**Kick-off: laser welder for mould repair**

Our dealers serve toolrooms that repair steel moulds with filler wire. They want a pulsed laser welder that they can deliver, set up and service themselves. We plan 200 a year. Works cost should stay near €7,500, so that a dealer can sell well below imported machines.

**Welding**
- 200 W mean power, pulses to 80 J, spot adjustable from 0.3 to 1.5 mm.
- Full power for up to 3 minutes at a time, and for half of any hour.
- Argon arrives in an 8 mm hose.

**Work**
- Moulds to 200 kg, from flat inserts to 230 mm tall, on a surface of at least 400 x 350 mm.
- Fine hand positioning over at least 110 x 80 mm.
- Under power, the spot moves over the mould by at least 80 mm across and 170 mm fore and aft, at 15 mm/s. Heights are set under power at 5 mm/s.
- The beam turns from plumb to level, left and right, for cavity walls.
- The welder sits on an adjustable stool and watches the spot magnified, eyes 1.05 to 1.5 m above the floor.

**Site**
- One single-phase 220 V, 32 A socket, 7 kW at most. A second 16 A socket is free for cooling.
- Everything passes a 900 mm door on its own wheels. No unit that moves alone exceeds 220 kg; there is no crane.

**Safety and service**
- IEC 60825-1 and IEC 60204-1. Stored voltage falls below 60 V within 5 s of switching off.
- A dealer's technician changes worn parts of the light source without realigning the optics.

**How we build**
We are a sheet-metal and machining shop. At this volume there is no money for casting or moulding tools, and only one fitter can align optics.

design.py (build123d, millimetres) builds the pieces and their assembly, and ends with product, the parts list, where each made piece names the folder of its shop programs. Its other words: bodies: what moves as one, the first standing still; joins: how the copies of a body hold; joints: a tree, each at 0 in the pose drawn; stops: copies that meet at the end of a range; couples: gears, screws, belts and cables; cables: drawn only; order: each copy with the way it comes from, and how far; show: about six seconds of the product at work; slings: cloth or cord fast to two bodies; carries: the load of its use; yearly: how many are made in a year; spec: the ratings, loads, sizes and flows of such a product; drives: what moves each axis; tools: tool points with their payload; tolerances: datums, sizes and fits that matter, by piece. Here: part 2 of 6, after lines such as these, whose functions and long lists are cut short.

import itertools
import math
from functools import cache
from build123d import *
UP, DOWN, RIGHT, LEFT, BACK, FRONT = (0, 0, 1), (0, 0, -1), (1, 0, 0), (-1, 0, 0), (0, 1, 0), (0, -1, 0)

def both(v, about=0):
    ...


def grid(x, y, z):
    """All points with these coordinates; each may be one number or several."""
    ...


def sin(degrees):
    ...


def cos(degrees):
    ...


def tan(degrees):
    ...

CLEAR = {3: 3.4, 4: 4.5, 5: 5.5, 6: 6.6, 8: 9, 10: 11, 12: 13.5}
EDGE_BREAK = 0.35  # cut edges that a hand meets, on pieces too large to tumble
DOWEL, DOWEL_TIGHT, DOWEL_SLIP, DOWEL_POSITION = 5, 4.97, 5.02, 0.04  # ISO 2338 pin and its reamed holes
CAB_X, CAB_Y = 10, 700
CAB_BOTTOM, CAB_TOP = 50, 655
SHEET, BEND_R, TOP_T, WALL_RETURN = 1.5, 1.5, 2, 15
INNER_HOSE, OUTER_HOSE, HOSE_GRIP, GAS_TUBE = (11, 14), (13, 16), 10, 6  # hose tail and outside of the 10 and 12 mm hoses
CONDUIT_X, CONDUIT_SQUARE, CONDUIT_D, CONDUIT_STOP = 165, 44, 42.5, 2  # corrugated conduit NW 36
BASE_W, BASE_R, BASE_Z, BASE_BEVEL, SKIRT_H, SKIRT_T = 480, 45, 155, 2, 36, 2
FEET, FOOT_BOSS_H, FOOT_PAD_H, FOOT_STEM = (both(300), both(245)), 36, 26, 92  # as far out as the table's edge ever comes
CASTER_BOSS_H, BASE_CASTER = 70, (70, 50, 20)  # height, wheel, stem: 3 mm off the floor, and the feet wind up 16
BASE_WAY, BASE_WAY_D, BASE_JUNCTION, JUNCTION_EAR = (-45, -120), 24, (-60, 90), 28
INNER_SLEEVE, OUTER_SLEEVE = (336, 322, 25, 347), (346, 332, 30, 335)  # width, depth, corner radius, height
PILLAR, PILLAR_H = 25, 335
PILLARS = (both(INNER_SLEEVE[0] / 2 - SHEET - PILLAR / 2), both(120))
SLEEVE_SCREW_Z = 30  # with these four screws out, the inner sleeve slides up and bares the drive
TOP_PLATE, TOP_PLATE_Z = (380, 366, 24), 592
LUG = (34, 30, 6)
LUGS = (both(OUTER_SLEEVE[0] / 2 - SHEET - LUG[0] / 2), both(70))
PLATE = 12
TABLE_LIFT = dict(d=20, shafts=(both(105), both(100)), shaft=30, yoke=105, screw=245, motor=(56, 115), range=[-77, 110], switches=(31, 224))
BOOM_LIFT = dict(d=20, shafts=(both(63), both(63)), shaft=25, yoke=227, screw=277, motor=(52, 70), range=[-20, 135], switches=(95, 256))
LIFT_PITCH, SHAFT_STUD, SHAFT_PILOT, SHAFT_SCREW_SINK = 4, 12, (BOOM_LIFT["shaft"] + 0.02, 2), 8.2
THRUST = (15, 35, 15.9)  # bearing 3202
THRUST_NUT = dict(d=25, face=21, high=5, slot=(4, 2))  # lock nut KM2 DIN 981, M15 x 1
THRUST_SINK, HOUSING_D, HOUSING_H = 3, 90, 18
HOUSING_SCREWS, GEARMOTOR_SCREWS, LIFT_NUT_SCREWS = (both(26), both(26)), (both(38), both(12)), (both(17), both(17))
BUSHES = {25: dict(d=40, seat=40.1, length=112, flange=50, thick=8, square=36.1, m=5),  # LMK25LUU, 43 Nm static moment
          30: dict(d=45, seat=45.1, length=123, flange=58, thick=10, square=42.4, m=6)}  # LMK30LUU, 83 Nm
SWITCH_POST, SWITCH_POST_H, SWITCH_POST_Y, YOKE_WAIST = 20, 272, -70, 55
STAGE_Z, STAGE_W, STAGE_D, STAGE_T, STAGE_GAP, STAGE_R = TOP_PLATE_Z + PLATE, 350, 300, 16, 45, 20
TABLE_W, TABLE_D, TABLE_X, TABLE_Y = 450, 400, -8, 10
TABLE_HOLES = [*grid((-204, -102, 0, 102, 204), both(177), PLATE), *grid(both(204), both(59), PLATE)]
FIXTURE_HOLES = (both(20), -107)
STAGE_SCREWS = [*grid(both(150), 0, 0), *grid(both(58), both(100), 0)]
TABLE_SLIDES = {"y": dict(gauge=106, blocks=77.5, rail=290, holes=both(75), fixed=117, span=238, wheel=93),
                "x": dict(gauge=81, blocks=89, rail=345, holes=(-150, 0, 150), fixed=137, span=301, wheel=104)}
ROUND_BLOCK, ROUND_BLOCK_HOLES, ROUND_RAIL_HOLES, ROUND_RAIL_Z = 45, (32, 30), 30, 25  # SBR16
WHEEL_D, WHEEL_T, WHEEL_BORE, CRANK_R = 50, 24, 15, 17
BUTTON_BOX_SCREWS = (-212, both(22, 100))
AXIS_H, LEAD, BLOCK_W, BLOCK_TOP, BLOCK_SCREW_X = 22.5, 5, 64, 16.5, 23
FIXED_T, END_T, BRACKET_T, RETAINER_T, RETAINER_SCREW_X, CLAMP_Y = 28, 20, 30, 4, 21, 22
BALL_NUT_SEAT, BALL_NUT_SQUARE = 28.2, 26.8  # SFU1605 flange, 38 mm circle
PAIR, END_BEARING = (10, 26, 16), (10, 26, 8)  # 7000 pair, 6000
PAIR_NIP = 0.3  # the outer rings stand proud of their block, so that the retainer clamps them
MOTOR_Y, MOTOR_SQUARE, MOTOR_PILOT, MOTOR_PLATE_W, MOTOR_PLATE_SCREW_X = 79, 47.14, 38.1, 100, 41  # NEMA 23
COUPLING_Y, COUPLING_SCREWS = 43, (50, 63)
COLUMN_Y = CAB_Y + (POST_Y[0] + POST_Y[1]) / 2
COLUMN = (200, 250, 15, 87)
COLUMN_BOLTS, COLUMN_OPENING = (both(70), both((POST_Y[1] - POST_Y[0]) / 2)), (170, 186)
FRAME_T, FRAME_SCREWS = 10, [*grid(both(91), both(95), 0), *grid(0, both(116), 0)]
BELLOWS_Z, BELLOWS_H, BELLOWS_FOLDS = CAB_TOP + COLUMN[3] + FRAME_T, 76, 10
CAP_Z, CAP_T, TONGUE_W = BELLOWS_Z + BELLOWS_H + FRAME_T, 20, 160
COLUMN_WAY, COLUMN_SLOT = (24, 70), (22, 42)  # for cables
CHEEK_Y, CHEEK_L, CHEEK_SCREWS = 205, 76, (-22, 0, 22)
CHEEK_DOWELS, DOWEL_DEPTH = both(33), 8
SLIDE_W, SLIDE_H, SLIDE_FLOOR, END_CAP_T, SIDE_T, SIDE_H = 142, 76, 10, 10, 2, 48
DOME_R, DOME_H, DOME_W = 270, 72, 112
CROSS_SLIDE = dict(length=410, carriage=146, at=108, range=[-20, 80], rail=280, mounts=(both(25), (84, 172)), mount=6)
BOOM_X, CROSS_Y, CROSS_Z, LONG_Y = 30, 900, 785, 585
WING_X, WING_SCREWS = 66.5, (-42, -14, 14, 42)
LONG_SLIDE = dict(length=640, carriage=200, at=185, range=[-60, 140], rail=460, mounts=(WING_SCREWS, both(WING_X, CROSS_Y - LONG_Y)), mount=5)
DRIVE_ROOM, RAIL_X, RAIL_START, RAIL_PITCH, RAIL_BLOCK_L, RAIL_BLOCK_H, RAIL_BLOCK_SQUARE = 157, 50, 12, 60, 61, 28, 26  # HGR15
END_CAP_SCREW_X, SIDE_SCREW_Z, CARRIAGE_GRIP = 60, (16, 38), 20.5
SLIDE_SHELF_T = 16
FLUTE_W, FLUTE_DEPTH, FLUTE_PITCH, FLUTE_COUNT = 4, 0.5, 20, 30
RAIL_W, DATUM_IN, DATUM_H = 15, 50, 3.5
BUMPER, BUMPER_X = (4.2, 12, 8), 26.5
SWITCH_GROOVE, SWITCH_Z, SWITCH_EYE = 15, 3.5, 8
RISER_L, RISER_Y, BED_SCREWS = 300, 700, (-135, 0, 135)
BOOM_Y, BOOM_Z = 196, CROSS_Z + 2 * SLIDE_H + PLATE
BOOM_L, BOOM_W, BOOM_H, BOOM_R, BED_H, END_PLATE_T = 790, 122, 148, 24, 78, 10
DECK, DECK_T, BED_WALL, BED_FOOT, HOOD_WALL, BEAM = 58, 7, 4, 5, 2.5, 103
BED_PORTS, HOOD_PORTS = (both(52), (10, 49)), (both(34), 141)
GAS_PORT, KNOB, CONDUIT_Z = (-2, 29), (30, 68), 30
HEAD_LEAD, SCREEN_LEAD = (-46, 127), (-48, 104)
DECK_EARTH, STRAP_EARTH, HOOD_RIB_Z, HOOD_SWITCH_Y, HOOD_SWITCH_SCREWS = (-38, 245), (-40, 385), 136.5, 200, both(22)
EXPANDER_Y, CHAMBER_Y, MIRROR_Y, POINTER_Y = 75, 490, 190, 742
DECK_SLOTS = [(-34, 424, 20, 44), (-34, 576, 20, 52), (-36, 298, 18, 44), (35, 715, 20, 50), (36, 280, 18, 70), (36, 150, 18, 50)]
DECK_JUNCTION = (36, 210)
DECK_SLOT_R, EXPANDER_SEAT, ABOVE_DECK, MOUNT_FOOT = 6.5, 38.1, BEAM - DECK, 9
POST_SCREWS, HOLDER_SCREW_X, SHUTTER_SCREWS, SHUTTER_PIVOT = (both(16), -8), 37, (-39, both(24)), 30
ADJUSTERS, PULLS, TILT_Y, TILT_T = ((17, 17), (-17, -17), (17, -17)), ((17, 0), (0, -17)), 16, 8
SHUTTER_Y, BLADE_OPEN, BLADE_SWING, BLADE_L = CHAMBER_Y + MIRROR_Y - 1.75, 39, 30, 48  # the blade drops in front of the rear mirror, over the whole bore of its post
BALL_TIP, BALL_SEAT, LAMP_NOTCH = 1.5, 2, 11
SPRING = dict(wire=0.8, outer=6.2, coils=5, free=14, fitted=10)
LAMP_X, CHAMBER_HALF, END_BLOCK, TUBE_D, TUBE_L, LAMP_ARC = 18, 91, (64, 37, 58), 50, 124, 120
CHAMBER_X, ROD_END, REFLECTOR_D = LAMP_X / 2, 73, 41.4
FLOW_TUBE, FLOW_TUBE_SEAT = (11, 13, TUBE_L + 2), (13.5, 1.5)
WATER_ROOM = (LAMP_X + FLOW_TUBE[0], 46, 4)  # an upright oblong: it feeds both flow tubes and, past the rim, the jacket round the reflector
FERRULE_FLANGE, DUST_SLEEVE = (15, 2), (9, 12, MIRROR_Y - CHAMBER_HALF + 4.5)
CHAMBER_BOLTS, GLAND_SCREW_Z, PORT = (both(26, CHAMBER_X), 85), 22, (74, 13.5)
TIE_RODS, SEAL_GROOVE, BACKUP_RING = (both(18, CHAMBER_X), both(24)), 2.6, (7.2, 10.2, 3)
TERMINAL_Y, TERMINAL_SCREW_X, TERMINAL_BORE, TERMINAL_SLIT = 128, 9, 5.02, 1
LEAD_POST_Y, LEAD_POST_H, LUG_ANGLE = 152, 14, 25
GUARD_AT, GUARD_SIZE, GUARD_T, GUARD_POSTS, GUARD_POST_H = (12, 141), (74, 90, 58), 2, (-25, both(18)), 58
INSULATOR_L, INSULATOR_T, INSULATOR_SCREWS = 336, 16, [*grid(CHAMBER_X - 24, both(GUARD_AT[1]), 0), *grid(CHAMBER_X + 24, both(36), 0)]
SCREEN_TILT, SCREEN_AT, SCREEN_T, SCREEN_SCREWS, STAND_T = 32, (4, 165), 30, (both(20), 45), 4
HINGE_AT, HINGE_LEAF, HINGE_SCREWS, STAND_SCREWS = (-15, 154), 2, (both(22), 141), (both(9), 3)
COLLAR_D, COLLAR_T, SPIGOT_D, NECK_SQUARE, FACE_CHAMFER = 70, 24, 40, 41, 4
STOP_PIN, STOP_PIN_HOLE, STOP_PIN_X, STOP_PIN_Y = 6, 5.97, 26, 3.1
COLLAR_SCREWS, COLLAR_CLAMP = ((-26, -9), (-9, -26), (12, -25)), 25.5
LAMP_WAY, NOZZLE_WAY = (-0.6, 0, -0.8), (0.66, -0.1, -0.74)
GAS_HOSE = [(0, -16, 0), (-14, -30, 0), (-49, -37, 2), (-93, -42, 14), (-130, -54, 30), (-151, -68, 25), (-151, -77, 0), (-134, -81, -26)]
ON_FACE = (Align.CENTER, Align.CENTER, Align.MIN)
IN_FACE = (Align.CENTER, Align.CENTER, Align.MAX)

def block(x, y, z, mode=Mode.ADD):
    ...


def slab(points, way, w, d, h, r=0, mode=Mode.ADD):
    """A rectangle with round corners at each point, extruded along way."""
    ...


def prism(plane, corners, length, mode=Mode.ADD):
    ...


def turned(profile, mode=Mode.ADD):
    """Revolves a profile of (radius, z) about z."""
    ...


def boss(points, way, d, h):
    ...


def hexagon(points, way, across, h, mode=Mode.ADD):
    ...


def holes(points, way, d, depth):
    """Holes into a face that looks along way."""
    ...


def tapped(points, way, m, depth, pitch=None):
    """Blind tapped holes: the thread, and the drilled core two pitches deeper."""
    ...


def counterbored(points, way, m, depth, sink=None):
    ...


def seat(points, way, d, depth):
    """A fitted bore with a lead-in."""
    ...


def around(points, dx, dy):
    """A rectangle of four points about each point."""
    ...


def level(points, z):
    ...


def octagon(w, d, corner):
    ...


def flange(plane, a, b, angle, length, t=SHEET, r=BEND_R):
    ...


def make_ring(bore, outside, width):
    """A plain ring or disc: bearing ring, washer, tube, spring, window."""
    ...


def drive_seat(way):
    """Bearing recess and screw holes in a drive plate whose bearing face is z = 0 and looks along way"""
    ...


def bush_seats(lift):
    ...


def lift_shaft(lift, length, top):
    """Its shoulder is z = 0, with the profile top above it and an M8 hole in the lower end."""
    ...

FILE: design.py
def make_table_shaft():
    with BuildPart() as part:
        lift_shaft(TABLE_LIFT, TOP_PLATE_Z - BASE_Z - TABLE_LIFT["yoke"] - PLATE, [(0, 0)])
        tapped(grid(0, 0, 0), UP, 8, 16)
    return part.part


def make_boom_shaft():
    d = BOOM_LIFT["shaft"]
    with BuildPart() as part:
        lift_shaft(BOOM_LIFT, CAP_Z + SHAFT_PILOT[1] - CAB_TOP + BOOM_LIFT["yoke"], [(5.2, 0), (5.2, 2), (6, 2), (6, SHAFT_STUD - 0.7), (5.3, SHAFT_STUD), (0, SHAFT_STUD)])  # M12 x 1
        holes(grid(d / 2, 0, -18), RIGHT, CLEAR[6], d)  # for a tommy bar
    return part.part


def make_switch_post():
    with BuildPart() as part:
        Box(SWITCH_POST, SWITCH_POST, SWITCH_POST_H, align=ON_FACE)
        tapped(grid(0, 0, 0), DOWN, 8, 16)
        holes(grid(0, SWITCH_POST / 2, sorted({*TABLE_LIFT["switches"], *BOOM_LIFT["switches"]})), BACK, 8, SWITCH_POST)  # M8 x 1
    return part.part


def make_lift_screw(lift):
    d, length, top = lift["d"], lift["screw"], THRUST[2] - THRUST_SINK
    with BuildPart() as part:
        turned([(0, -56), (5, -56), (5, -13), (7.5, -13), (7.5, top), (10, top), (10, 18), (d / 2, 20), (d / 2, length - 2), (d / 2 - 2, length), (0, length)])
        block((4, 5), both(5), (-56, -14), Mode.SUBTRACT)
        holes(grid(0, 0, length), UP, 10, 20)
    return part.part


def make_lift_nut(d):
    with BuildPart() as part:
        turned([(d / 2 + 0.05, -10), (30, -10), (30, 0), (17, 0), (17, 30), (d / 2 + 0.05, 30)])
        holes(grid(*LIFT_NUT_SCREWS, 0), UP, 6, 10)
    return part.part


def make_lift_lock_nut():
    """Slotted round nut; the face that bears on the inner ring is z = 0."""
    bore, face, r, high = THRUST[0] / 2, THRUST_NUT["face"] / 2, THRUST_NUT["d"] / 2, THRUST_NUT["high"]
    wide, deep = THRUST_NUT["slot"]
    with BuildPart() as part:
        turned([(bore, 0), (face, 0), (r, (r - face) * tan(30)), (r, high), (bore, high)])
        with PolarLocations(r, 4):
            Box(2 * deep, wide, high, align=ON_FACE, mode=Mode.SUBTRACT)
    return part.part


def make_gearmotor(d, length):
    """Worm gearmotor; its mounting face is z = 0."""
    with BuildPart() as part:
        slab(grid(0, 0, 0), DOWN, 90, 40, 4, 5)
        slab(grid(0, 2, 0), DOWN, 60, 68, 56, 12)
        boss(grid(22, 26, -29), BACK, 40, 10)
        boss(grid(22, 36, -29), BACK, d, length)
        holes(grid(0, 0, 0), UP, 20.1, 56)
        holes(grid(0, 0, -21), UP, 41, 16)
        holes(grid(*GEARMOTOR_SCREWS, 0), UP, CLEAR[5], 4)
    return part.part


def make_gearmotor_output():
    """Hollow shaft with its worm wheel."""
    with BuildPart() as part:
        turned([(9, -21.05), (20, -21.05), (18.5, -29), (20, -36.95), (9, -36.95)])
        with BuildSketch(Plane.XY.offset(-3)):
            Circle(10)
            Circle(5.02, mode=Mode.SUBTRACT)
            with Locations((5.02, 0)):
                Rectangle(2, 8)
        extrude(amount=-52)
    return part.part


def make_ball_bush(shaft):
    bush = BUSHES[shaft]
    top, m = grid(0, 0, bush["thick"]), bush["m"]
    screws = around(top, bush["square"], bush["square"])
    with BuildPart() as part:
        slab(grid(0, 0, 0), UP, bush["flange"], bush["flange"], bush["thick"], 4)
        boss(top, DOWN, bush["d"], bush["length"])
        holes(top, UP, shaft + 0.06, bush["length"])
        counterbored(screws, UP, m, bush["thick"], m)
    return part.part


def make_lift_limit_switch():
    with BuildPart() as part:
        turned([(0, 0), (4, 0), (4, 30), (2, 33), (0, 33)])
    return part.part


# ---------------------------------------------------------------- Pedestal
def sleeve_wall(w, d, r, h, t=SHEET):
    """A sheet rolled at its four corners, with the seam welded at the back."""
    slab(grid(0, 0, 0), UP, w, d, h, r)
    slab(grid(0, 0, 0), UP, w - 2 * t, d - 2 * t, h, r - t, Mode.SUBTRACT)
    block(both(0.1), (0, d), (0, h), Mode.SUBTRACT)


def make_pedestal_base():
    """A square plate with an ear at each corner for a foot."""
    half, x, y = BASE_W / 2, FEET[0][1], FEET[1][1]
    ear = [(half, half - 90), (x + 22, y - 19), (x + 22, y + 21), (x - 10, y + 21), (half, half)]
    with BuildPart() as part:
        with BuildSketch() as plan:
            Polygon(*ear, *[(-u, v) for u, v in ear[::-1]], *[(-u, -v) for u, v in ear], *[(u, -v) for u, v in ear[::-1]], align=None)
            fillet(plan.vertices(), 18)
            with Locations(BASE_WAY):
                Circle(BASE_WAY_D / 2, mode=Mode.SUBTRACT)  # cable way
            with Locations(*grid(*TABLE_LIFT["shafts"], 0)):
                Circle(8, mode=Mode.SUBTRACT)  # the way to the yoke's screws
        extrude(amount=-PLATE)
        chamfer(part.faces().sort_by(Axis.Z)[-1].outer_wire().edges(), BASE_BEVEL)
        drive_seat(UP)
        holes(grid(*PILLARS, 0), UP, CLEAR[8], PLATE)
        holes(grid(BASE_JUNCTION[0], both(JUNCTION_EAR, BASE_JUNCTION[1]), 0), UP, 4, PLATE)
    return part.part


def skirt_blank():
    with BuildPart() as part:
        sleeve_wall(BASE_W, BASE_W, BASE_R, SKIRT_H, SKIRT_T)
    return part.part


def make_base_skirt():
    with BuildPart() as part:
        add(skirt_blank())
        chamfer(part.faces().sort_by(Axis.Z)[0].edges(), EDGE_BREAK)
    return part.part


def make_foot_boss():
    with BuildPart() as part:
        turned([(8, 0), (15, 0), (16, 1), (16, FOOT_BOSS_H - 1), (15, FOOT_BOSS_H), (8, FOOT_BOSS_H)])
    return part.part


def make_caster_boss():
    with BuildPart() as part:
        turned([(0, 0), (15, 0), (16, 1), (16, CASTER_BOSS_H - 1), (15, CASTER_BOSS_H), (0, CASTER_BOSS_H)])
        tapped(grid(0, 0, 0), DOWN, 12, BASE_CASTER[2] + 2)
    return part.part


def make_foot_stem(length):
    with BuildPart() as part:
        hexagon(grid(0, 0, 0), UP, 19, 9)
        boss(grid(0, 0, 9), UP, 16, length)
    return part.part


def make_foot_pad():
    with BuildPart() as part:
        turned([(0, 0), (32, 0), (33, 2), (33, 10), (28, 18), (14, FOOT_PAD_H), (0, FOOT_PAD_H)])
    return part.part


def make_pillar():
    with BuildPart() as part:
        Box(PILLAR, PILLAR, PILLAR_H, align=ON_FACE)
        tapped(grid(0, 0, 0), DOWN, 8, 18)
        tapped(grid(0, 0, PILLAR_H), UP, 8, 18)
        tapped(grid(PILLAR / 2, 0, SLEEVE_SCREW_Z), RIGHT, 4, 9)
    return part.part


def make_guide_plate():
    with BuildPart() as part:
        with BuildSketch():
            RectangleRounded(INNER_SLEEVE[0] - 5, INNER_SLEEVE[1] - 5, INNER_SLEEVE[2] - 2)
        extrude(amount=PLATE)
        bush_seats(TABLE_LIFT)
        holes(grid(*PILLARS, PLATE), UP, CLEAR[8], PLATE)
    return part.part


def make_inner_sleeve():
    with BuildPart() as part:
        sleeve_wall(*INNER_SLEEVE)
        holes(grid(INNER_SLEEVE[0] / 2, PILLARS[1][1], SLEEVE_SCREW_Z), RIGHT, 5.5, INNER_SLEEVE[0])
    return part.part


def make_outer_sleeve():
    with BuildPart() as part:
        sleeve_wall(*OUTER_SLEEVE)
    return part.part


def make_sleeve_lug():
    with BuildPart() as part:
        Box(*LUG, align=IN_FACE)
        holes(grid(0, 0, 0), UP, 5, LUG[2])
    return part.part


def make_top_plate():
    with BuildPart() as part:
        with BuildSketch():
            Polygon(*octagon(*TOP_PLATE), align=None)
        extrude(amount=PLATE)
        counterbored(grid(*TABLE_LIFT["shafts"], PLATE), UP, 8, PLATE, SHAFT_SCREW_SINK)
        holes(level(STAGE_SCREWS, PLATE), UP, 8, PLATE)
        counterbored(grid(*LUGS, PLATE), UP, 5, PLATE)
    return part.part


# ---------------------------------------------------------------- Ball screw drives, shared by all four slides
def make_bearing_block():
    with BuildPart() as part:
        block(both(BLOCK_W / 2), (PAIR_NIP, FIXED_T), (-AXIS_H, BLOCK_TOP))
        holes(grid(0, 0, 0), FRONT, 20, FIXED_T)
        seat(grid(0, PAIR_NIP, 0), FRONT, PAIR[1], PAIR[2] - PAIR_NIP)
        tapped(grid(both(RETAINER_SCREW_X), PAIR_NIP, 0), FRONT, 4, 10)
        tapped(grid(both(BLOCK_SCREW_X), FIXED_T / 2, -AXIS_H), DOWN, 6, 14)
        holes(grid(-BLOCK_W / 2, CLAMP_Y, 0), LEFT, 5, BLOCK_W / 2 - 8)  # thumb screw
    return part.part


def make_end_block():
    with BuildPart() as part:
        block(both(BLOCK_W / 2), (-END_T, 0), (-AXIS_H, BLOCK_TOP))
        holes(grid(0, 0, 0), BACK, 20, END_T)
        seat(grid(0, 0, 0), BACK, END_BEARING[1], END_BEARING[2])
        tapped(grid(both(BLOCK_SCREW_X), -END_T / 2, -AXIS_H), DOWN, 6, 14)
    return part.part


def make_nut_bracket():
    with BuildPart() as part:
        block(both(BLOCK_W / 2), both(BRACKET_T / 2), (-19, AXIS_H))
        seat(grid(0, BRACKET_T / 2, 0), BACK, BALL_NUT_SEAT, BRACKET_T)
        tapped(grid(both(BALL_NUT_SQUARE / 2), BRACKET_T / 2, both(BALL_NUT_SQUARE / 2)), BACK, 5, 12)
        tapped(grid(both(BLOCK_SCREW_X), 0, AXIS_H), UP, 6, 14)
    return part.part


def make_bearing_retainer():
    with BuildPart() as part:
        with BuildSketch():
            RectangleRounded(54, 30, 4)
            Circle(10.5, mode=Mode.SUBTRACT)
            with Locations(*grid(both(RETAINER_SCREW_X), 0, 0)):
                Circle(CLEAR[4] / 2, mode=Mode.SUBTRACT)
        extrude(amount=RETAINER_T)
    return part.part


def make_ball_screw(span, wheel=None):
    """Along y, its shoulder at y = 0; the tail is cut for a handwheel at y = wheel, or else for a coupling."""
    with BuildPart() as part:
        boss(grid(0, -6, 0), FRONT, 16, span - 9)
        boss(grid(0, 0, 0), FRONT, 14, span)
        boss(grid(0, -span, 0), FRONT, 10.01, 9)
        if wheel:
            boss(grid(0, 0, 0), BACK, 10, wheel + WHEEL_BORE - 1)
            block((4.5, 5), (wheel + 1, wheel + WHEEL_BORE), both(5), Mode.SUBTRACT)
            holes(grid(0, wheel + WHEEL_BORE - 1, 0), BACK, 5, 12)
        else:
            boss(grid(0, 0, 0), BACK, 10, 38)
            boss(grid(0, 0, 0), BACK, 8, 56)
            block(both(4), (44, 56), (3.5, 4), Mode.SUBTRACT)
    return part.part


def make_ball_nut():
    with BuildPart() as part:
        boss(grid(0, 0, 0), BACK, 48, 10)
        block(both(24), (0, 10), both(20), Mode.INTERSECT)
        boss(grid(0, 10, 0), FRONT, 28, 42)
        holes(grid(0, 10, 0), BACK, 16.1, 42)
        holes(grid(both(BALL_NUT_SQUARE / 2), 10, both(BALL_NUT_SQUARE / 2)), BACK, CLEAR[5], 10)
    return part.part


def spacer(length, neck=14):
    """Bears on the inner rings of the fixed bearings."""
    with BuildPart() as part:
        boss(grid(0, 0, 0), UP, 14, length)
        if neck > 14:
            boss(grid(0, 0, length), DOWN, neck, length - 13)
        holes(grid(0, 0, 0), DOWN, 10.2, length)
    return part.part


def make_front_wheel_neck():
    return spacer(TABLE_SLIDES["y"]["wheel"] - PAIR[2], 24)


def make_side_wheel_neck():
    return spacer(TABLE_SLIDES["x"]["wheel"] - PAIR[2])


def make_bearing_spacer():
    return spacer(13)


def make_handwheel():
    r = WHEEL_D / 2
    with BuildPart() as part:
        turned([(0, 0), (r - 1, 0), (r, 1), (r, WHEEL_T - 1), (r - 1, WHEEL_T), (0, WHEEL_T)])
        seat(grid(0, 0, 0), DOWN, 10.1, WHEEL_BORE)
        counterbored(grid(0, 0, WHEEL_T), UP, 5, WHEEL_T)
        tapped(grid(0, -CRANK_R, WHEEL_T), UP, 6, 11)
        holes(grid(r, 0, 7), RIGHT, 5, r - 3)
    return part.part


def make_crank_pin():
    with BuildPart() as part:
        turned([(0, -9), (2.4, -9), (3, -8.4), (3, -2), (2.3, -2), (2.3, 0), (4.5, 0), (4.5, 25), (3.5, 26), (0, 26)])
    return part.part


@cache
def make_knurled_screw(m, length, head, high):
    with BuildPart() as part:
        turned([(0, -length), (m / 2 - 1, -length), (m / 2, 1 - length), (m / 2, 0), (head / 2, 0), (head / 2, high - 0.6), (head / 2 - 0.6, high), (0, high)])
    return part.part


# ---------------------------------------------------------------- XY stage
def turn_to(axis, points):
    """Points given as (across, along, z) of a table slide, in the stage's x and y."""
    return [(u, v, z) if axis == "y" else (-v, u, z) for u, v, z in points]


def rail_holes(axis, z):
    slide = TABLE_SLIDES[axis]
    return turn_to(axis, grid([u for g in both(slide["gauge"]) for u in both(ROUND_RAIL_HOLES / 2, g)], slide["holes"], z))


def block_holes(axis, z):
    slide = TABLE_SLIDES[axis]
    return turn_to(axis, around(grid(both(slide["gauge"]), both(slide["blocks"]), z), *ROUND_BLOCK_HOLES))


def drive_holes(axis, z):
    slide = TABLE_SLIDES[axis]
    return turn_to(axis, grid(both(BLOCK_SCREW_X), (-slide["fixed"] - FIXED_T / 2, slide["span"] - slide["fixed"] + END_T / 2), z))


def bracket_holes(axis, z):
    return turn_to(axis, grid(both(BLOCK_SCREW_X), 0, z))


def make_stage_base():
    with BuildPart() as part:
        with BuildSketch():
            RectangleRounded(STAGE_W, STAGE_D, STAGE_R)
        extrude(amount=STAGE_T)
        holes(rail_holes("y", STAGE_T), UP, 5, STAGE_T)
        holes(level(STAGE_SCREWS, STAGE_T), UP, CLEAR[8], STAGE_T)
        counterbored(bracket_holes("y", 0), DOWN, 6, STAGE_T)
    return part.part


def make_saddle():
    with BuildPart() as part:
        with BuildSketch():
            RectangleRounded(STAGE_W, STAGE_D, STAGE_R)
        extrude(amount=PLATE)
        holes(rail_holes("x", PLATE), UP, 5, PLATE)
        counterbored(block_holes("y", PLATE), UP, 5, PLATE)
        counterbored(drive_holes("y", PLATE), UP, 6, PLATE)
        counterbored(bracket_holes("x", 0), DOWN, 6, PLATE)
    return part.part


def make_table_plate():
    with BuildPart() as part:
        with BuildSketch():
            RectangleRounded(TABLE_W, TABLE_D, STAGE_R)
        extrude(amount=PLATE)
        holes(TABLE_HOLES, UP, 6, PLATE)
        counterbored(block_holes("x", PLATE), UP, 5, PLATE)
        counterbored([*drive_holes("x", PLATE), *grid(*FIXTURE_HOLES, PLATE)], UP, 6, PLATE)
        tapped(grid(*BUTTON_BOX_SCREWS, 0), DOWN, 4, 8)
    return part.part


def make_round_rail(axis):
    slide = TABLE_SLIDES[axis]
    half = [(20, 0), (20, 5), (9, 5), (4, 13), (4, 19)]
    with BuildPart() as part:
        prism(Plane.XZ.offset(-slide["rail"] / 2), [*half, *[(-x, z) for x, z in half[::-1]]], slide["rail"])
        boss(grid(0, -slide["rail"] / 2, ROUND_RAIL_Z), BACK, 16, slide["rail"])
        holes(grid(both(ROUND_RAIL_HOLES / 2), slide["holes"], 0), DOWN, CLEAR[5], 5)
        holes(grid(0, slide["rail"] / 2, ROUND_RAIL_Z), BACK, 6, 14)
        holes(grid(0, -slide["rail"] / 2, ROUND_RAIL_Z), FRONT, 6, 14)
    return part.part


def make_round_rail_block():
    half = ROUND_BLOCK / 2
    with BuildPart() as part:
        prism(Plane.XZ.offset(-half), [(-half, 12), (-9, 12), (-5, 20), (5, 20), (9, 12), (half, 12), (half, STAGE_GAP), (-half, STAGE_GAP)], ROUND_BLOCK)
        holes(grid(0, half, ROUND_RAIL_Z), BACK, 16.06, ROUND_BLOCK)
        holes(around(grid(0, 0, STAGE_GAP), *ROUND_BLOCK_HOLES), UP, 5, 12)
    return part.part


def make_button_box():
    """Up and down buttons and speed toggle of the table lift; its ear lies under the table's edge."""
    with BuildPart() as part:
        slab(grid(-63, -24, 0), DOWN, 58, 112, 36, 3)
        block((-36, 8), both(31), (-2, 0))
        boss(grid(-63, (-30, 8), 0), UP, 20, 2.5)
        boss(grid(-63, -64, 0), UP, 9, 4)
        boss(grid(-63, -64, 2), (0, -0.6, 0.8), 4, 16)
        holes(grid(0, both(22), 0), UP, CLEAR[4], 2)
    return part.part


# ---------------------------------------------------------------- Column
def make_column_plate():
    with BuildPart() as part:
        with BuildSketch():
            RectangleRounded(COLUMN[0] - 4, COLUMN[1] - 4, COLUMN[2] - 2)
            with Locations(COLUMN_WAY):
                SlotOverall(*COLUMN_SLOT[::-1], rotation=90, mode=Mode.SUBTRACT)
        extrude(amount=PLATE)
        drive_seat(DOWN)
        bush_seats(BOOM_LIFT)
        holes(grid(*COLUMN_BOLTS, PLATE), UP, CLEAR[8], PLATE)
        holes(level(FRAME_SCREWS, PLATE), UP, 4, PLATE)
    return part.part


def make_column_housing():
    with BuildPart() as part:
        sleeve_wall(*COLUMN)
    return part.part


def make_bellows_frame():
    with BuildPart() as part:
        with BuildSketch():
            RectangleRounded(*COLUMN[:3])
            RectangleRounded(160, 210, 8, mode=Mode.SUBTRACT)
        extrude(amount=FRAME_T)
        counterbored(level(FRAME_SCREWS, FRAME_T), UP, 4, FRAME_T)
    return part.part


def make_bellows():
    step = BELLOWS_H / BELLOWS_FOLDS / 2
    with BuildPart() as part:
        for wall, mode in ((0, Mode.ADD), (2, Mode.SUBTRACT)):
            for k in range(2 * BELLOWS_FOLDS + 1):
                inset = wall + (2 if k % 2 else 15)
                with BuildSketch(Plane.XY.offset(k * step)):
                    Polygon(*octagon(COLUMN[0] - 2 * inset, COLUMN[1] - 2 * inset, 8), align=None)
            loft(ruled=True, mode=mode)
    return part.part


def make_column_cap():
    with BuildPart() as part:
        with BuildSketch() as plan:
            RectangleRounded(*COLUMN[:3])
            Rectangle(TONGUE_W, CHEEK_Y + CHEEK_L / 2, align=(Align.CENTER, Align.MIN))
            fillet([v for v in plan.vertices() if abs(abs(v.X) - TONGUE_W / 2) < 0.1 and v.Y < CHEEK_Y], 4.5)
        extrude(amount=CAP_T)
        seat(grid(*BOOM_LIFT["shafts"], 0), DOWN, *SHAFT_PILOT)
        tapped(grid(*BOOM_LIFT["shafts"], SHAFT_PILOT[1]), DOWN, 12, SHAFT_STUD + 1, 1)
        tapped(FRAME_SCREWS, DOWN, 4, 9)
        slab(grid(COLUMN_WAY[0], 110, 0), UP, 20, 110, 10, 5, Mode.SUBTRACT)  # cable way
        for way in (LEFT, RIGHT):
            tapped(grid(way[0] * TONGUE_W / 2, [CHEEK_Y + y for y in CHEEK_SCREWS], CAP_T / 2), way, 8, 19)
            holes(grid(way[0] * TONGUE_W / 2, [CHEEK_Y + y for y in CHEEK_DOWELS], CAP_T / 2), way, DOWEL_SLIP, DOWEL_DEPTH + 2)
    return part.part


def make_cheek():
    low, high = CROSS_Z - SLIDE_SHELF_T - CAP_Z, CAP_T
    with BuildPart() as part:
        block(both(CHEEK_L / 2), (low - 2, high), (0, PLATE))
        counterbored(grid(CHEEK_SCREWS, (low + SLIDE_SHELF_T / 2, CAP_T / 2), PLATE), UP, 8, PLATE, 8)
        holes(grid(CHEEK_DOWELS, (low + SLIDE_SHELF_T / 2, CAP_T / 2), 0), DOWN, DOWEL_TIGHT, DOWEL_DEPTH + 1)
    return part.part


def make_slide_shelf():
    front = COLUMN_Y + CHEEK_Y - CHEEK_L / 2 - CROSS_Y
    with BuildPart() as part:
        block(both(TONGUE_W / 2), (front, SLIDE_W / 2), (-SLIDE_SHELF_T, 0))
        holes([(BOOM_X + CROSS_SLIDE["at"] - y - CAB_X, x, 0) for x, y, _ in grid(*CROSS_SLIDE["mounts"], 0)], UP, 6, SLIDE_SHELF_T)
        for way in (LEFT, RIGHT):
            tapped(grid(way[0] * TONGUE_W / 2, [front + CHEEK_L / 2 + y for y in CHEEK_SCREWS], -SLIDE_SHELF_T / 2), way, 8, 19)
            holes(grid(way[0] * TONGUE_W / 2, [front + CHEEK_L / 2 + y for y in CHEEK_DOWELS], -SLIDE_SHELF_T / 2), way, DOWEL_SLIP, DOWEL_DEPTH + 2)
    return part.part


# ---------------------------------------------------------------- Boom slides
def profile_rail_holes(slide):
    return list(range(20, slide["rail"], RAIL_PITCH))


def slide_drive_holes(slide, z):
    drive = slide["length"] - DRIVE_ROOM
    return [*grid(both(BLOCK_SCREW_X), (RAIL_START + END_T / 2, drive + FIXED_T / 2), z), *grid(both(MOTOR_PLATE_SCREW_X), drive + MOTOR_Y - PLATE / 2, z)]


def datum_places(slide, z):
    """Pins, reamed in one set-up, against which both rails, both bearing blocks and the motor plate are pushed."""
    drive, r = slide["length"] - DRIVE_ROOM, DOWEL / 2
    return [*grid(both(RAIL_X - RAIL_W / 2 - r), (RAIL_START + DATUM_IN, RAIL_START + slide["rail"] - DATUM_IN), z),
            *grid(BLOCK_W / 2 + r, (RAIL_START + END_T / 2, drive + FIXED_T / 2), z), (MOTOR_PLATE_W / 2 + r, drive + MOTOR_Y - PLATE / 2, z)]


def sensor_places(slide):
    """Each switch looks up at the ball nut's steel flange, which passes 1 mm above it and reaches its eye 5 mm before the stop."""
    return [slide["at"] + end + BRACKET_T / 2 + 5 + SWITCH_EYE for end in slide["range"]]


def bumper_places(slide, z):
    reach = (BRACKET_T + BUMPER[1]) / 2
    return grid(both(BUMPER_X), (slide["at"] + slide["range"][0] - reach, slide["at"] + slide["range"][1] + reach), z)


def side_screw_places(slide):
    return (slide["length"] * 0.4, slide["length"] * 0.6)


def rail_block_centres(slide, z):
    return grid(both(RAIL_X), both(slide["carriage"] / 2 - 31), z)


def slide_base(slide):
    drive = slide["length"] - DRIVE_ROOM
    start, end = sensor_places(slide)[0] - 18, drive + 50
    with BuildPart() as part:
        block(both(SLIDE_W / 2), (END_CAP_T, slide["length"] - END_CAP_T), (0, SLIDE_FLOOR))
        slab(grid(0, drive + 89, 0), UP, 66, 102, SLIDE_FLOOR, 5.5, Mode.SUBTRACT)  # motor window and cable way
        slab(grid(0, (start + end) / 2, SWITCH_Z), UP, SWITCH_GROOVE, end - start, SLIDE_FLOOR, 5.5, Mode.SUBTRACT)  # limit switches and their leads
        holes(grid(both(RAIL_X), [RAIL_START + y for y in profile_rail_holes(slide)], 0), DOWN, 4, SLIDE_FLOOR)
        holes(grid(0, sensor_places(slide), 0), DOWN, 3, SLIDE_FLOOR)
        holes(bumper_places(slide, 0), DOWN, 4, SLIDE_FLOOR)
        holes(datum_places(slide, 0), DOWN, DOWEL_TIGHT, SLIDE_FLOOR)
        counterbored(slide_drive_holes(slide, 0), DOWN, 6, SLIDE_FLOOR, 6.2)
        counterbored(grid(*slide["mounts"], SLIDE_FLOOR), UP, slide["mount"], SLIDE_FLOOR)
        tapped(grid(both(END_CAP_SCREW_X), END_CAP_T, SLIDE_FLOOR / 2), FRONT, 4, 9)
        tapped(grid(both(END_CAP_SCREW_X), slide["length"] - END_CAP_T, SLIDE_FLOOR / 2), BACK, 4, 9)
        for way in (LEFT, RIGHT):
            tapped(grid(way[0] * SLIDE_W / 2, side_screw_places(slide), SLIDE_FLOOR / 2), way, 3, 7)
    return part.part


def make_cross_slide_base():
    return slide_base(CROSS_SLIDE)


def make_long_slide_base():
    return slide_base(LONG_SLIDE)


def carriage(slide):
    """A bridge under the cover, legs on the rail blocks, and two wings that reach out through the slots."""
    seat_z, bridge = SLIDE_FLOOR + RAIL_BLOCK_H, SLIDE_FLOOR + 2 * AXIS_H
    outer = SLIDE_W / 2 + SIDE_T
    half = [(33, bridge), (33, seat_z), (68, seat_z), (68, SIDE_H + 2), (outer, SIDE_H + 2), (outer, SLIDE_H), (57.5, SLIDE_H), (57.5, bridge + 9)]
    with BuildPart() as part:
        prism(Plane.XZ.offset(-slide["carriage"] / 2), [*half, *[(-x, z) for x, z in half[::-1]]], slide["carriage"])
        counterbored(around(rail_block_centres(slide, SLIDE_H), RAIL_BLOCK_SQUARE, RAIL_BLOCK_SQUARE), UP, 4, SLIDE_H - seat_z, SLIDE_H - seat_z - CARRIAGE_GRIP)
        counterbored(grid(both(BLOCK_SCREW_X), 0, bridge + 9), UP, 6, 9, 5)
        tapped(grid(both(WING_X), WING_SCREWS, SLIDE_H), UP, 5, 12)
    return part.part


def make_cross_carriage():
    return carriage(CROSS_SLIDE)


def make_long_carriage():
    return carriage(LONG_SLIDE)


def make_slide_end_cap():
    with BuildPart() as part:
        with BuildSketch(Plane.XZ):
            with Locations((0, DOME_H - DOME_R)):
                Circle(DOME_R)
            Rectangle(SLIDE_W, 2 * DOME_H, align=(Align.CENTER, Align.MIN), mode=Mode.INTERSECT)
        extrude(amount=-END_CAP_T)
        holes(grid(both(END_CAP_SCREW_X), 0, SLIDE_FLOOR / 2), FRONT, CLEAR[4], END_CAP_T)
        tapped(grid(0, END_CAP_T / 2, DOME_H), UP, 3, 8)
        for way in (LEFT, RIGHT):
            tapped(grid(way[0] * SLIDE_W / 2, END_CAP_T / 2, SIDE_SCREW_Z), way, 3, 7)
    return part.part


def side_cover_holes(slide):
    return [*grid(both(slide["length"] / 2 - END_CAP_T / 2), SIDE_SCREW_Z, 0), *grid([y - slide["length"] / 2 for y in side_screw_places(slide)], SLIDE_FLOOR / 2, 0)]


def flute_places():
    return [FLUTE_PITCH * (k - (FLUTE_COUNT - 1) / 2) for k in range(FLUTE_COUNT)]


def side_cover(slide):
    with BuildPart() as part:
        with BuildSketch():
            Rectangle(slide["length"], SIDE_H, align=(Align.CENTER, Align.MIN))
            with Locations(*side_cover_holes(slide)):
                Circle(1.9, mode=Mode.SUBTRACT)
        extrude(amount=SIDE_T)
    return part.part


def make_cross_side_cover():
    return side_cover(CROSS_SLIDE)


def make_long_side_cover():
    with BuildPart() as part:
        add(side_cover(LONG_SLIDE))
        slab(grid(flute_places(), SIDE_H / 2, SIDE_T), DOWN, FLUTE_W, SIDE_H, FLUTE_DEPTH, mode=Mode.SUBTRACT)
    return part.part


def dome_cover(slide):
    angle = math.degrees(DOME_W / DOME_R)
    with BuildPart() as part:
        with BuildSketch(Plane((0, 0, -DOME_R), (-sin(angle / 2), 0, cos(angle / 2)), (-cos(angle / 2), 0, -sin(angle / 2)))):
            with Locations((DOME_R + SHEET / 2, 0)):
                Rectangle(SHEET, slide["length"])
        revolve(axis=Axis((0, 0, -DOME_R), BACK), revolution_arc=angle)
        chamfer([edge for face in part.faces().filter_by(GeomType.CYLINDER) for edge in face.edges()], EDGE_BREAK)
        holes(grid(0, both(slide["length"] / 2 - END_CAP_T / 2), 2), UP, 3.8, 4)
    return part.part


def make_cross_top_cover():
    return dome_cover(CROSS_SLIDE)


def make_long_top_cover():
    return dome_cover(LONG_SLIDE)


def make_motor_plate():
    with BuildPart() as part:
        block(both(MOTOR_PLATE_W / 2), (-PLATE, 0), (-AXIS_H, 29))
        block(both(28.5), (-PLATE, 0), both(29))
        fillet([e for e in part.edges().filter_by(Axis.Y) if abs(e.center().Z + AXIS_H) < 0.1 and abs(e.center().X) < 30], 3.2)
        seat(grid(0, 0, 0), BACK, MOTOR_PILOT + 0.1, PLATE)
        holes(grid(both(MOTOR_SQUARE / 2), 0, both(MOTOR_SQUARE / 2)), BACK, 4, PLATE)
        tapped(grid(both(MOTOR_PLATE_SCREW_X), -PLATE / 2, -AXIS_H), DOWN, 6, 14)
    return part.part


def make_stepper():
    corners = grid(both(MOTOR_SQUARE / 2), 0, both(MOTOR_SQUARE / 2))
    with BuildPart() as part:
        slab(grid(0, 0, 0), BACK, 57, 57, 56, 4)
        slab(grid(both(26), 5, both(26)), BACK, 14, 14, 51, 4, Mode.SUBTRACT)
        boss(grid(0, 0, 0), FRONT, MOTOR_PILOT, 1.6)
        block(both(10), (38, 54), (-42, -28))  # plug for motor and limit switches
        holes(grid(0, -1.6, 0), FRONT, 8.1, 54)
        holes(grid(0, 14, 0), FRONT, 30.4, 28)
        holes(corners, FRONT, 5, 5)
    return part.part


def make_stepper_rotor():
    with BuildPart() as part:
        boss(grid(0, -21, 0), BACK, 8, 72)
        boss(grid(0, 14.1, 0), BACK, 30, 27.8)
        block(both(4), (-21, -6), (3.5, 4), Mode.SUBTRACT)
    return part.part


def make_coupling():
    with BuildPart() as part:
        boss(grid(0, (0, 16), 0), BACK, 25, 12)
        boss(grid(0, 0, 0), BACK, 20, 28)
        holes(grid(0, 0, 0), FRONT, 8.02, 28)
        holes(grid(0, [y - COUPLING_Y for y in COUPLING_SCREWS], 12.5), UP, 4, 11)
    return part.part

def make_profile_rail(slide):
    half = [(7.5, 0), (7.5, 5), (5.5, 7), (5.5, 9), (7.5, 11), (7.5, 15)]
    with BuildPart() as part:
        prism(Plane.XZ, [*half, *[(-x, z) for x, z in half[::-1]]], -slide["rail"])
        holes(grid(0, profile_rail_holes(slide), 15), UP, CLEAR[4], 15)
        holes(grid(0, profile_rail_holes(slide), 15), UP, 7.5, 5.3)
    return part.part


def make_profile_rail_block():
    half = [(7.54, 4), (7.54, 5.02), (5.54, 7.02), (5.54, 8.98), (7.54, 10.98), (7.54, 15.04)]
    with BuildPart() as part:
        block(both(17), both(RAIL_BLOCK_L / 2), (4.3, RAIL_BLOCK_H))
        prism(Plane.XZ.offset(-RAIL_BLOCK_L / 2), [*half, *[(-x, z) for x, z in half[::-1]]], RAIL_BLOCK_L, Mode.SUBTRACT)
        holes(around(grid(0, 0, RAIL_BLOCK_H), RAIL_BLOCK_SQUARE, RAIL_BLOCK_SQUARE), UP, 4, 6)
    return part.part


def make_flat_switch():
    with BuildPart() as part:
        Box(8, 25, 8, align=ON_FACE)
        holes(grid(0, 0, 8), UP, 3.2, 8)
        holes(grid(0, 0, 8), UP, 6, 3)
        holes(grid(0, -SWITCH_EYE, 8), UP, 5, 0.2)
    return part.part


# ---------------------------------------------------------------- Boom
def make_riser():
    carriage_y = LONG_Y + LONG_SLIDE["at"] - RISER_Y
    with BuildPart() as part:
        with BuildSketch():
            RectangleRounded(SLIDE_W + 2 * SIDE_T + 2, RISER_L, 3)
        extrude(amount=PLATE)
        counterbored(grid(both(WING_X), [carriage_y + y for y in WING_SCREWS], PLATE), UP, 5, PLATE)
        holes(grid(both(WING_X + 1), BED_SCREWS, PLATE), UP, 5, PLATE)
    return part.part


def mount_places():
    """Output mirror, rear mirror and pointer, each with its front to the pump chamber."""
    return [Pos(0, CHAMBER_Y - MIRROR_Y, BEAM) * Rot(0, 0, 180), Pos(0, CHAMBER_Y + MIRROR_Y, BEAM), Pos(0, POINTER_Y, BEAM)]


def bed_section():
    """A box whose hollow is the way for hoses and leads, with a deck for the optics and two feet."""
    x, foot = BOOM_W / 2, SLIDE_W / 2 + SIDE_T + 1
    outer = [(foot, 0), (foot, BED_FOOT), (x, BED_FOOT), (x, BED_H), (x - BED_WALL, BED_H), (x - BED_WALL, DECK)]
    duct = [(46, 4), (46, 12), (50, 16), (x - BED_WALL, 16), (x - BED_WALL, 43), (50, 43), (46, 47), (46, DECK - DECK_T)]
    with BuildSketch(Plane.XZ) as section:
        Polygon(*outer, *[(-u, v) for u, v in outer[::-1]], align=None)
        Polygon(*duct, *[(-u, v) for u, v in duct[::-1]], align=None, mode=Mode.SUBTRACT)
    return section.sketch


def make_optical_bed():
    feet = [(at * Pos(p)).position for at in mount_places() for p in grid(*POST_SCREWS, -ABOVE_DECK)]
    with BuildPart() as part:
        extrude(bed_section(), BOOM_L, dir=BACK)
        for x, y, w, length in DECK_SLOTS:
            slab(grid(x, y, DECK), DOWN, w, length, DECK_T, DECK_SLOT_R, Mode.SUBTRACT)
        holes(grid(both(WING_X + 1), [RISER_Y - BOOM_Y + y for y in BED_SCREWS], 0), DOWN, CLEAR[5], BED_FOOT)
        holes([*feet, *grid(both(HOLDER_SCREW_X), EXPANDER_Y, DECK), *[(x, CHAMBER_Y + y, DECK) for x, y, _ in INSULATOR_SCREWS], (*DECK_EARTH, DECK), (*STRAP_EARTH, DECK),
               *grid(SHUTTER_SCREWS[0], [SHUTTER_Y + y for y in SHUTTER_SCREWS[1]], DECK), *grid(HOOD_PORTS[0][0], [HOOD_SWITCH_Y + y for y in HOOD_SWITCH_SCREWS], DECK)], UP, 5, DECK_T)
        holes(grid(DECK_JUNCTION[0], both(JUNCTION_EAR, DECK_JUNCTION[1]), DECK), UP, 4, DECK_T)
        tapped(grid(BED_PORTS[0], 0, BED_PORTS[1]), FRONT, 4, 12)
        tapped(grid(BED_PORTS[0], BOOM_L, BED_PORTS[1]), BACK, 4, 12)
    return part.part


def hood_section():
    with BuildSketch(Plane.XZ) as section:
        RectangleRounded(BOOM_W, 2 * BOOM_H, BOOM_R)
        RectangleRounded(BOOM_W - 2 * HOOD_WALL, 2 * (BOOM_H - HOOD_WALL), BOOM_R - HOOD_WALL, mode=Mode.SUBTRACT)
        with Locations((0, BED_H)):
            Rectangle(2 * BOOM_W, 2 * BOOM_H, align=(Align.CENTER, Align.MAX), mode=Mode.SUBTRACT)
        with Locations(*[(x, HOOD_RIB_Z + 5.5) for x in HOOD_PORTS[0]]):
            RectangleRounded(9, 11, 1.5)  # screw ribs
    return section.sketch


def make_hood():
    with BuildPart() as part:
        extrude(hood_section(), BOOM_L, dir=BACK)
        tapped(grid(HOOD_PORTS[0][0], STRAP_EARTH[1], HOOD_RIB_Z), DOWN, 5, 7.6)  # earth strap
        tapped(grid(HOOD_PORTS[0], 0, HOOD_PORTS[1]), FRONT, 4, 12)
        tapped(grid(HOOD_PORTS[0], BOOM_L, HOOD_PORTS[1]), BACK, 4, 12)
    return part.part


def end_plate_screws(y):
    return [*grid(BED_PORTS[0], y, BED_PORTS[1]), *grid(HOOD_PORTS[0], y, HOOD_PORTS[1])]


def end_plate():
    """From y = 0 forward, a millimetre proud of hood and bed."""
    with BuildSketch(Plane.XZ) as outline:
        RectangleRounded(BOOM_W + 2, 2 * BOOM_H + 2, BOOM_R + 1)
        Rectangle(2 * BOOM_W, 2 * BOOM_H, align=(Align.CENTER, Align.MAX), mode=Mode.SUBTRACT)
    extrude(outline.sketch, END_PLATE_T, dir=FRONT)
    counterbored(end_plate_screws(-END_PLATE_T), FRONT, 4, END_PLATE_T, 4)


def make_nose_plate():
    with BuildPart() as part:
        end_plate()
        seat(grid(0, -END_PLATE_T, BEAM), FRONT, SPIGOT_D + 0.4, END_PLATE_T)
        holes([(x, 0, BEAM + z) for x, z in COLLAR_SCREWS], BACK, 5, END_PLATE_T)
        holes(grid(both(STOP_PIN_X), 0, BEAM + STOP_PIN), BACK, STOP_PIN_HOLE, END_PLATE_T)
        holes([(x, 0, z) for x, z in (HEAD_LEAD, SCREEN_LEAD)], BACK, 8, END_PLATE_T)  # glands
        holes(grid(GAS_PORT[0], 0, GAS_PORT[1]), BACK, 10, END_PLATE_T)  # M10 x 1
        holes(grid(KNOB[0], 0, KNOB[1]), BACK, 7.2, END_PLATE_T)
        holes(grid(HINGE_SCREWS[0], 0, HINGE_SCREWS[1]), BACK, 4, END_PLATE_T)
    return part.part


def make_tail_plate():
    with BuildPart() as part:
        end_plate()
        holes(grid(0, 0, CONDUIT_Z), BACK, CONDUIT_D, END_PLATE_T)
        holes(grid(both(CONDUIT_SQUARE / 2), 0, both(CONDUIT_SQUARE / 2, CONDUIT_Z)), BACK, 4, END_PLATE_T)
    return part.part


def screen_place():
    """The lower edge of the screen's face, which looks along z."""
    return Pos(0, *SCREEN_AT) * Rot(90 - SCREEN_TILT, 0, 0)


def make_screen_stand():
    angle = 90 - SCREEN_TILT
    top = BOOM_H + 1 + STAND_T
    heel = (screen_place() * Pos(0, 0, -SCREEN_T)).position
    knee = heel.Y + (top - heel.Z) / tan(angle) - STAND_T * tan(angle / 2)
    with BuildPart() as part:
        block(both(32), (0.5 - END_PLATE_T, knee), (0, STAND_T))
        flange(Plane.XY, (32, knee), (-32, knee), angle, 55, STAND_T, STAND_T)
        holes(grid(*STAND_SCREWS, 0), DOWN, 4, STAND_T)
        with Locations(*[Pos(0, 0, -BOOM_H - 1) * screen_place() * Pos(p) for p in grid(*SCREEN_SCREWS, -SCREEN_T)]):
            Cylinder(CLEAR[4] / 2, STAND_T, align=IN_FACE, mode=Mode.SUBTRACT)
    return part.part


def make_screen_hinge():
    """The leaf on the nose plate, with the pin; the axis is x."""
    face, screw_z = -END_PLATE_T - HINGE_AT[0], HINGE_SCREWS[1] - HINGE_AT[1]
    with BuildPart() as part:
        block(both(28), (face - HINGE_LEAF, face), (screw_z, -6))
        for side in (LEFT, RIGHT):
            block((16 * side[0], 28 * side[0]), (face - HINGE_LEAF, face), (screw_z - 5, -2))
            boss(grid(16 * side[0], 0, 0), side, 9, 12)
        boss(grid(-16, 0, 0), RIGHT, 4, 32)
        holes(grid(HINGE_SCREWS[0], face, screw_z), BACK, CLEAR[4], HINGE_LEAF)
    return part.part


def make_screen_hinge_leaf():
    """The leaf on the stand, with the heel that stops it."""
    screw_y = STAND_SCREWS[1] - HINGE_AT[0]
    with BuildPart() as part:
        block(both(15.9), (0, screw_y + 6), both(HINGE_LEAF / 2))
        block(both(15.9), (-10, 0), (-3, 0))
        boss(grid(-15.9, 0, 0), RIGHT, 9, 31.8)
        holes(grid(16, 0, 0), RIGHT, 4.04, 32)
        holes(grid(STAND_SCREWS[0], screw_y, HINGE_LEAF / 2), UP, CLEAR[4], HINGE_LEAF)
    return part.part


def make_screen():
    with BuildPart() as part:
        with BuildSketch():
            with BuildLine():
                Polyline((-83, 122), (-83, 0), (83, 0), (83, 122))
                ThreePointArc((83, 122), (0, 134), (-83, 122))
            make_face()
        extrude(amount=-SCREEN_T)
        fillet(part.edges().filter_by(Axis.Z), 6)
        chamfer(part.faces().sort_by(Axis.Z)[-1].edges(), 3)
        prism(Plane.YZ.offset(-90), [(0, -SCREEN_T), (9, -SCREEN_T), (0, 14 - SCREEN_T)], 180, Mode.SUBTRACT)
        slab(grid(0, 68, 0), DOWN, 118, 88, 3, 2, Mode.SUBTRACT)
        holes(grid(*SCREEN_SCREWS, -SCREEN_T), DOWN, 4, 10)
    return part.part


@cache
def make_pane(w, h, t):
    with BuildPart() as part:
        slab(grid(0, 0, 0), UP, w, h, t, 2)
    return part.part


def make_spot_potentiometer():
    with BuildPart() as part:
        turned([(0, -10), (8, -10), (8, 0), (3.5, 0), (3.5, 14), (3, 14), (3, 45), (0, 45)])
    return part.part


def make_spot_knob():
    with BuildPart() as part:
        turned([(3, 0), (9, 0), (9, 13), (7.5, 15), (0, 15), (0, 9), (3, 9)])
    return part.part


def make_head_gland():
    with BuildPart() as part:
        hexagon(grid(0, 0, 0), UP, 11, 3)
        turned([(0, -8), (4, -8), (4, 3), (5.5, 4), (5.5, 12), (3.5, 15), (0, 15)])
        holes(grid(0, 0, 15), UP, 4.1, 23)
    return part.part


def make_gas_fitting():
    with BuildPart() as part:
        hexagon(grid(0, 0, 0), UP, 17, 7)
        turned([(0, -20), (4.4, -20), (4.4, -10), (5, -10), (5, 16), (0, 16)])
        holes(grid(0, 0, 16), UP, 4, 36)
        holes(grid(0, 0, -20), DOWN, GAS_TUBE + 0.1, HOSE_GRIP)  # push-in socket
    return part.part


def gas_joints():
    path = Spline(*GAS_HOSE, tangents=(FRONT, NOZZLE_WAY))
    return [path @ (k / 16) for k in range(17)]


def make_gas_hose():
    joints = gas_joints()
    with BuildPart() as part:
        for a, b in zip(joints, joints[1:]):
            with Locations(Plane(a, z_dir=b - a)):
                Sphere(8)
                Cone(7.2, 4.5, (b - a).length, align=ON_FACE)
        with Locations(Plane(joints[-1], z_dir=NOZZLE_WAY)):
            Sphere(8)
            Cylinder(5, 9, align=ON_FACE, mode=Mode.SUBTRACT)
        holes([GAS_HOSE[0]], FRONT, 10, 9)
    return part.part


def make_gas_nozzle():
    with BuildPart() as part:
        turned([(1.5, 0), (5, 0), (5, 30), (3, 46), (1.5, 46)])
    return part.part


# ---------------------------------------------------------------- Resonator
def lamp_notch(thick):
    """The lamp is drawn forward through this notch of the output mount, and leaves it sideways."""
    with BuildSketch(Plane.XZ) as sketch:
        with Locations((-LAMP_X - 10, 0)):
            SlotCenterToCenter(20, LAMP_NOTCH)
    extrude(sketch.sketch, thick, dir=BACK, mode=Mode.SUBTRACT)


def make_mirror_post():
    with BuildPart() as part:
        block(both(25), (0, 12), (-ABOVE_DECK, 25))
        block(both(25), (-16, 0), (-ABOVE_DECK, MOUNT_FOOT - ABOVE_DECK))
        holes(grid(0, 0, 0), FRONT, 9, 12)
        holes(grid(0, 0, 0), FRONT, DUST_SLEEVE[1] + 0.5, 5)
        lamp_notch(12)
        holes([(x, 0, z) for x, z in PULLS], FRONT, 4, 12)
        holes(grid(*POST_SCREWS, -ABOVE_DECK), DOWN, CLEAR[5], MOUNT_FOOT)
    return part.part


def make_tilt_plate():
    with BuildPart() as part:
        slab(grid(0, 0, 0), BACK, 48, 48, TILT_T, 4)
        holes(grid(0, 0, 0), FRONT, 14, TILT_T)
        seat(grid(0, TILT_T, 0), BACK, 20.2, 5)
        holes([(x, 0, z) for x, z in ADJUSTERS], FRONT, 4, TILT_T)  # M4 x 0.5
        holes([(x, 0, z) for x, z in PULLS], FRONT, CLEAR[4], TILT_T)
        lamp_notch(TILT_T)
    return part.part


def make_mirror_spring():
    return make_ring(SPRING["outer"] - 2 * SPRING["wire"], SPRING["outer"], SPRING["fitted"])


def make_pointer():
    with BuildPart() as part:
        turned([(0, 0), (10, 0), (10, 5), (6, 5), (6, 24), (0, 24)])
    return part.part


def guard_posts(z):
    return grid(GUARD_AT[0] + GUARD_POSTS[0], [y + v for y in both(GUARD_AT[1]) for v in GUARD_POSTS[1]], z)


def make_insulating_base():
    with BuildPart() as part:
        slab(grid(CHAMBER_X, 0, 0), UP, END_BLOCK[0], INSULATOR_L, INSULATOR_T, 3)
        counterbored(level(INSULATOR_SCREWS, INSULATOR_T), UP, 5, INSULATOR_T)
        tapped([*grid(CHAMBER_BOLTS[0], both(CHAMBER_BOLTS[1]), INSULATOR_T), *guard_posts(INSULATOR_T)], UP, 4, 10)
        tapped(grid(LAMP_X + TERMINAL_SCREW_X, both(LEAD_POST_Y), INSULATOR_T), UP, 5, 10)
    return part.part


def make_chamber_block():
    """An end of the pump chamber, from y = 0 outward: seats of the tube and the flow tubes, water room, and glands for rod and lamp."""
    w, t, h = END_BLOCK
    room_w, room_h, room_deep = WATER_ROOM
    inner = CHAMBER_HALF - t
    floor = TUBE_L / 2 - inner
    with BuildPart() as part:
        block(both(w / 2, CHAMBER_X), (0, t), both(h / 2))
        seat(grid(CHAMBER_X, 0, 0), FRONT, TUBE_D + 0.2, floor)
        holes(grid((0, LAMP_X), floor, 0), FRONT, *FLOW_TUBE_SEAT)
        with BuildSketch(Plane((CHAMBER_X, floor, 0), UP, BACK)):
            SlotOverall(room_h, room_w)
        extrude(amount=room_deep, mode=Mode.SUBTRACT)
        for x, d, groove in ((0, 7, CHAMBER_HALF - ROD_END + BACKUP_RING[2] + SEAL_GROOVE), (LAMP_X, 8, SEAL_GROOVE)):
            holes(grid(x, t, 0), BACK, d + 0.3, t)
            holes(grid(x, t, 0), BACK, d + 3.3, groove)
        holes(grid(0, t, 0), BACK, *FERRULE_FLANGE)
        holes(grid(CHAMBER_X, 0, PORT[1]), FRONT, 9.5, PORT[0] - inner + 6)
        holes(grid(CHAMBER_X - w / 2, PORT[0] - inner, PORT[1]), LEFT, 12, 18)  # M12 x 1
        holes(grid(CHAMBER_X - w / 2, PORT[0] - inner, PORT[1]), LEFT, 11, w / 2 + 6)
        holes(grid(TIE_RODS[0], t, TIE_RODS[1]), BACK, CLEAR[4], t)
        tapped(grid(CHAMBER_X, t, both(GLAND_SCREW_Z)), BACK, 4, 8.5)
        for way in (UP, DOWN):
            counterbored(grid(CHAMBER_BOLTS[0], CHAMBER_BOLTS[1] - inner, way[2] * h / 2), way, 4, h, 6)
    return part.part


def make_chamber_tube():
    r, half = TUBE_D / 2, TUBE_L / 2
    end = [(r, half - 5.2), (r - 1.1, half - 5.2), (r - 1.1, half - 3), (r, half - 3), (r, half - 0.8), (r - 0.8, half), (21, half)]
    with BuildPart() as part:
        turned([*end, *[(u, -v) for u, v in end[::-1]]])
    return part.part


def make_gland_plate():
    with BuildPart() as part:
        prism(Plane((CHAMBER_X, 0, 0), RIGHT, BACK), octagon(42, 54, 14), 3)
        holes(grid(0, 0, 0), FRONT, DUST_SLEEVE[1] + 1, 3)
        holes(grid(LAMP_X, 0, 0), FRONT, 8.6, 3)
        holes(grid(CHAMBER_X, 0, both(GLAND_SCREW_Z)), FRONT, CLEAR[4], 3)
    return part.part


def make_rod_ferrule():
    """Aperture and end stop of the rod, follower of its seal, and spigot of the dust sleeve; z = 0 is the block's outer face."""
    flange_r, t, r, spigot = FERRULE_FLANGE[0] / 2 - 0.1, FERRULE_FLANGE[1], BACKUP_RING[1] / 2, DUST_SLEEVE[0] / 2 - 0.15
    tip = ROD_END - CHAMBER_HALF
    with BuildPart() as part:
        turned([(3.4, tip), (r - 0.3, tip), (r, tip + 0.3), (r, -t), (flange_r, -t), (flange_r, 0), (spigot, 0), (spigot, 8.7), (spigot - 0.3, 9), (3.4, 9)])
    return part.part


def make_reflector():
    """Closed round the whole arc and washed by water outside; the flow tubes pass through its end walls and keep it from turning."""
    half = TUBE_L / 2 - 0.2
    with BuildPart() as part:
        Cylinder(REFLECTOR_D / 2, 2 * half)
        with BuildSketch():
            SlotCenterToCenter(LAMP_X, 14)
        extrude(amount=LAMP_ARC / 2, both=True, mode=Mode.SUBTRACT)
        holes(grid(both(LAMP_X / 2), 0, half), UP, 13, 2 * half)
    return part.part


def make_flash_lamp():
    with BuildPart() as part:
        turned([(0, -135), (2.5, -135), (2.5, -120), (4, -120), (4, 120), (2.5, 120), (2.5, 135), (0, 135)])
    return part.part


def make_lamp_terminal():
    """A slit clamp on the lamp's pin, which lies along y; its screw also holds the braid."""
    with BuildPart() as part:
        block((-5, TERMINAL_SCREW_X + 5), both(6), (-7, 5))
        holes(grid(0, 6, 0), BACK, TERMINAL_BORE, 12)
        holes(grid(TERMINAL_SCREW_X, 0, 5), UP, CLEAR[4], 5)
        holes(grid(TERMINAL_SCREW_X, 0, 0), UP, 4, 7)
        block((0, TERMINAL_SCREW_X + 5), both(6), both(TERMINAL_SLIT / 2), Mode.SUBTRACT)
    return part.part


def make_lamp_braid():
    """From the top of the terminal, in a slack loop, to the lug on the lead post."""
    span, low = LEAD_POST_Y - TERMINAL_Y, INSULATOR_T + LEAD_POST_H - ABOVE_DECK + 3
    with BuildPart() as part:
        with BuildLine(Plane.YZ):
            FilletPolyline((-5, 6), (7, 6), (9, 15), (15.5, 15), (15.5, low), (span + 5, low), radius=2)
        with BuildSketch(Plane((0, -5, 6), RIGHT, BACK)):
            Rectangle(10, 2)
        sweep()
        holes(grid(0, 0, 7), UP, CLEAR[4], 2)
        holes(grid(0, span, low + 1), UP, CLEAR[5], 2)
    return part.part


def make_lead_post():
    with BuildPart() as part:
        hexagon(grid(0, 0, 0), UP, 17, LEAD_POST_H - 3)
        boss(grid(0, 0, 0), UP, 14, LEAD_POST_H)
        boss(grid(0, 0, 0), DOWN, 5, 8)
        holes(grid(0, 0, LEAD_POST_H), UP, 5, 8)
    return part.part
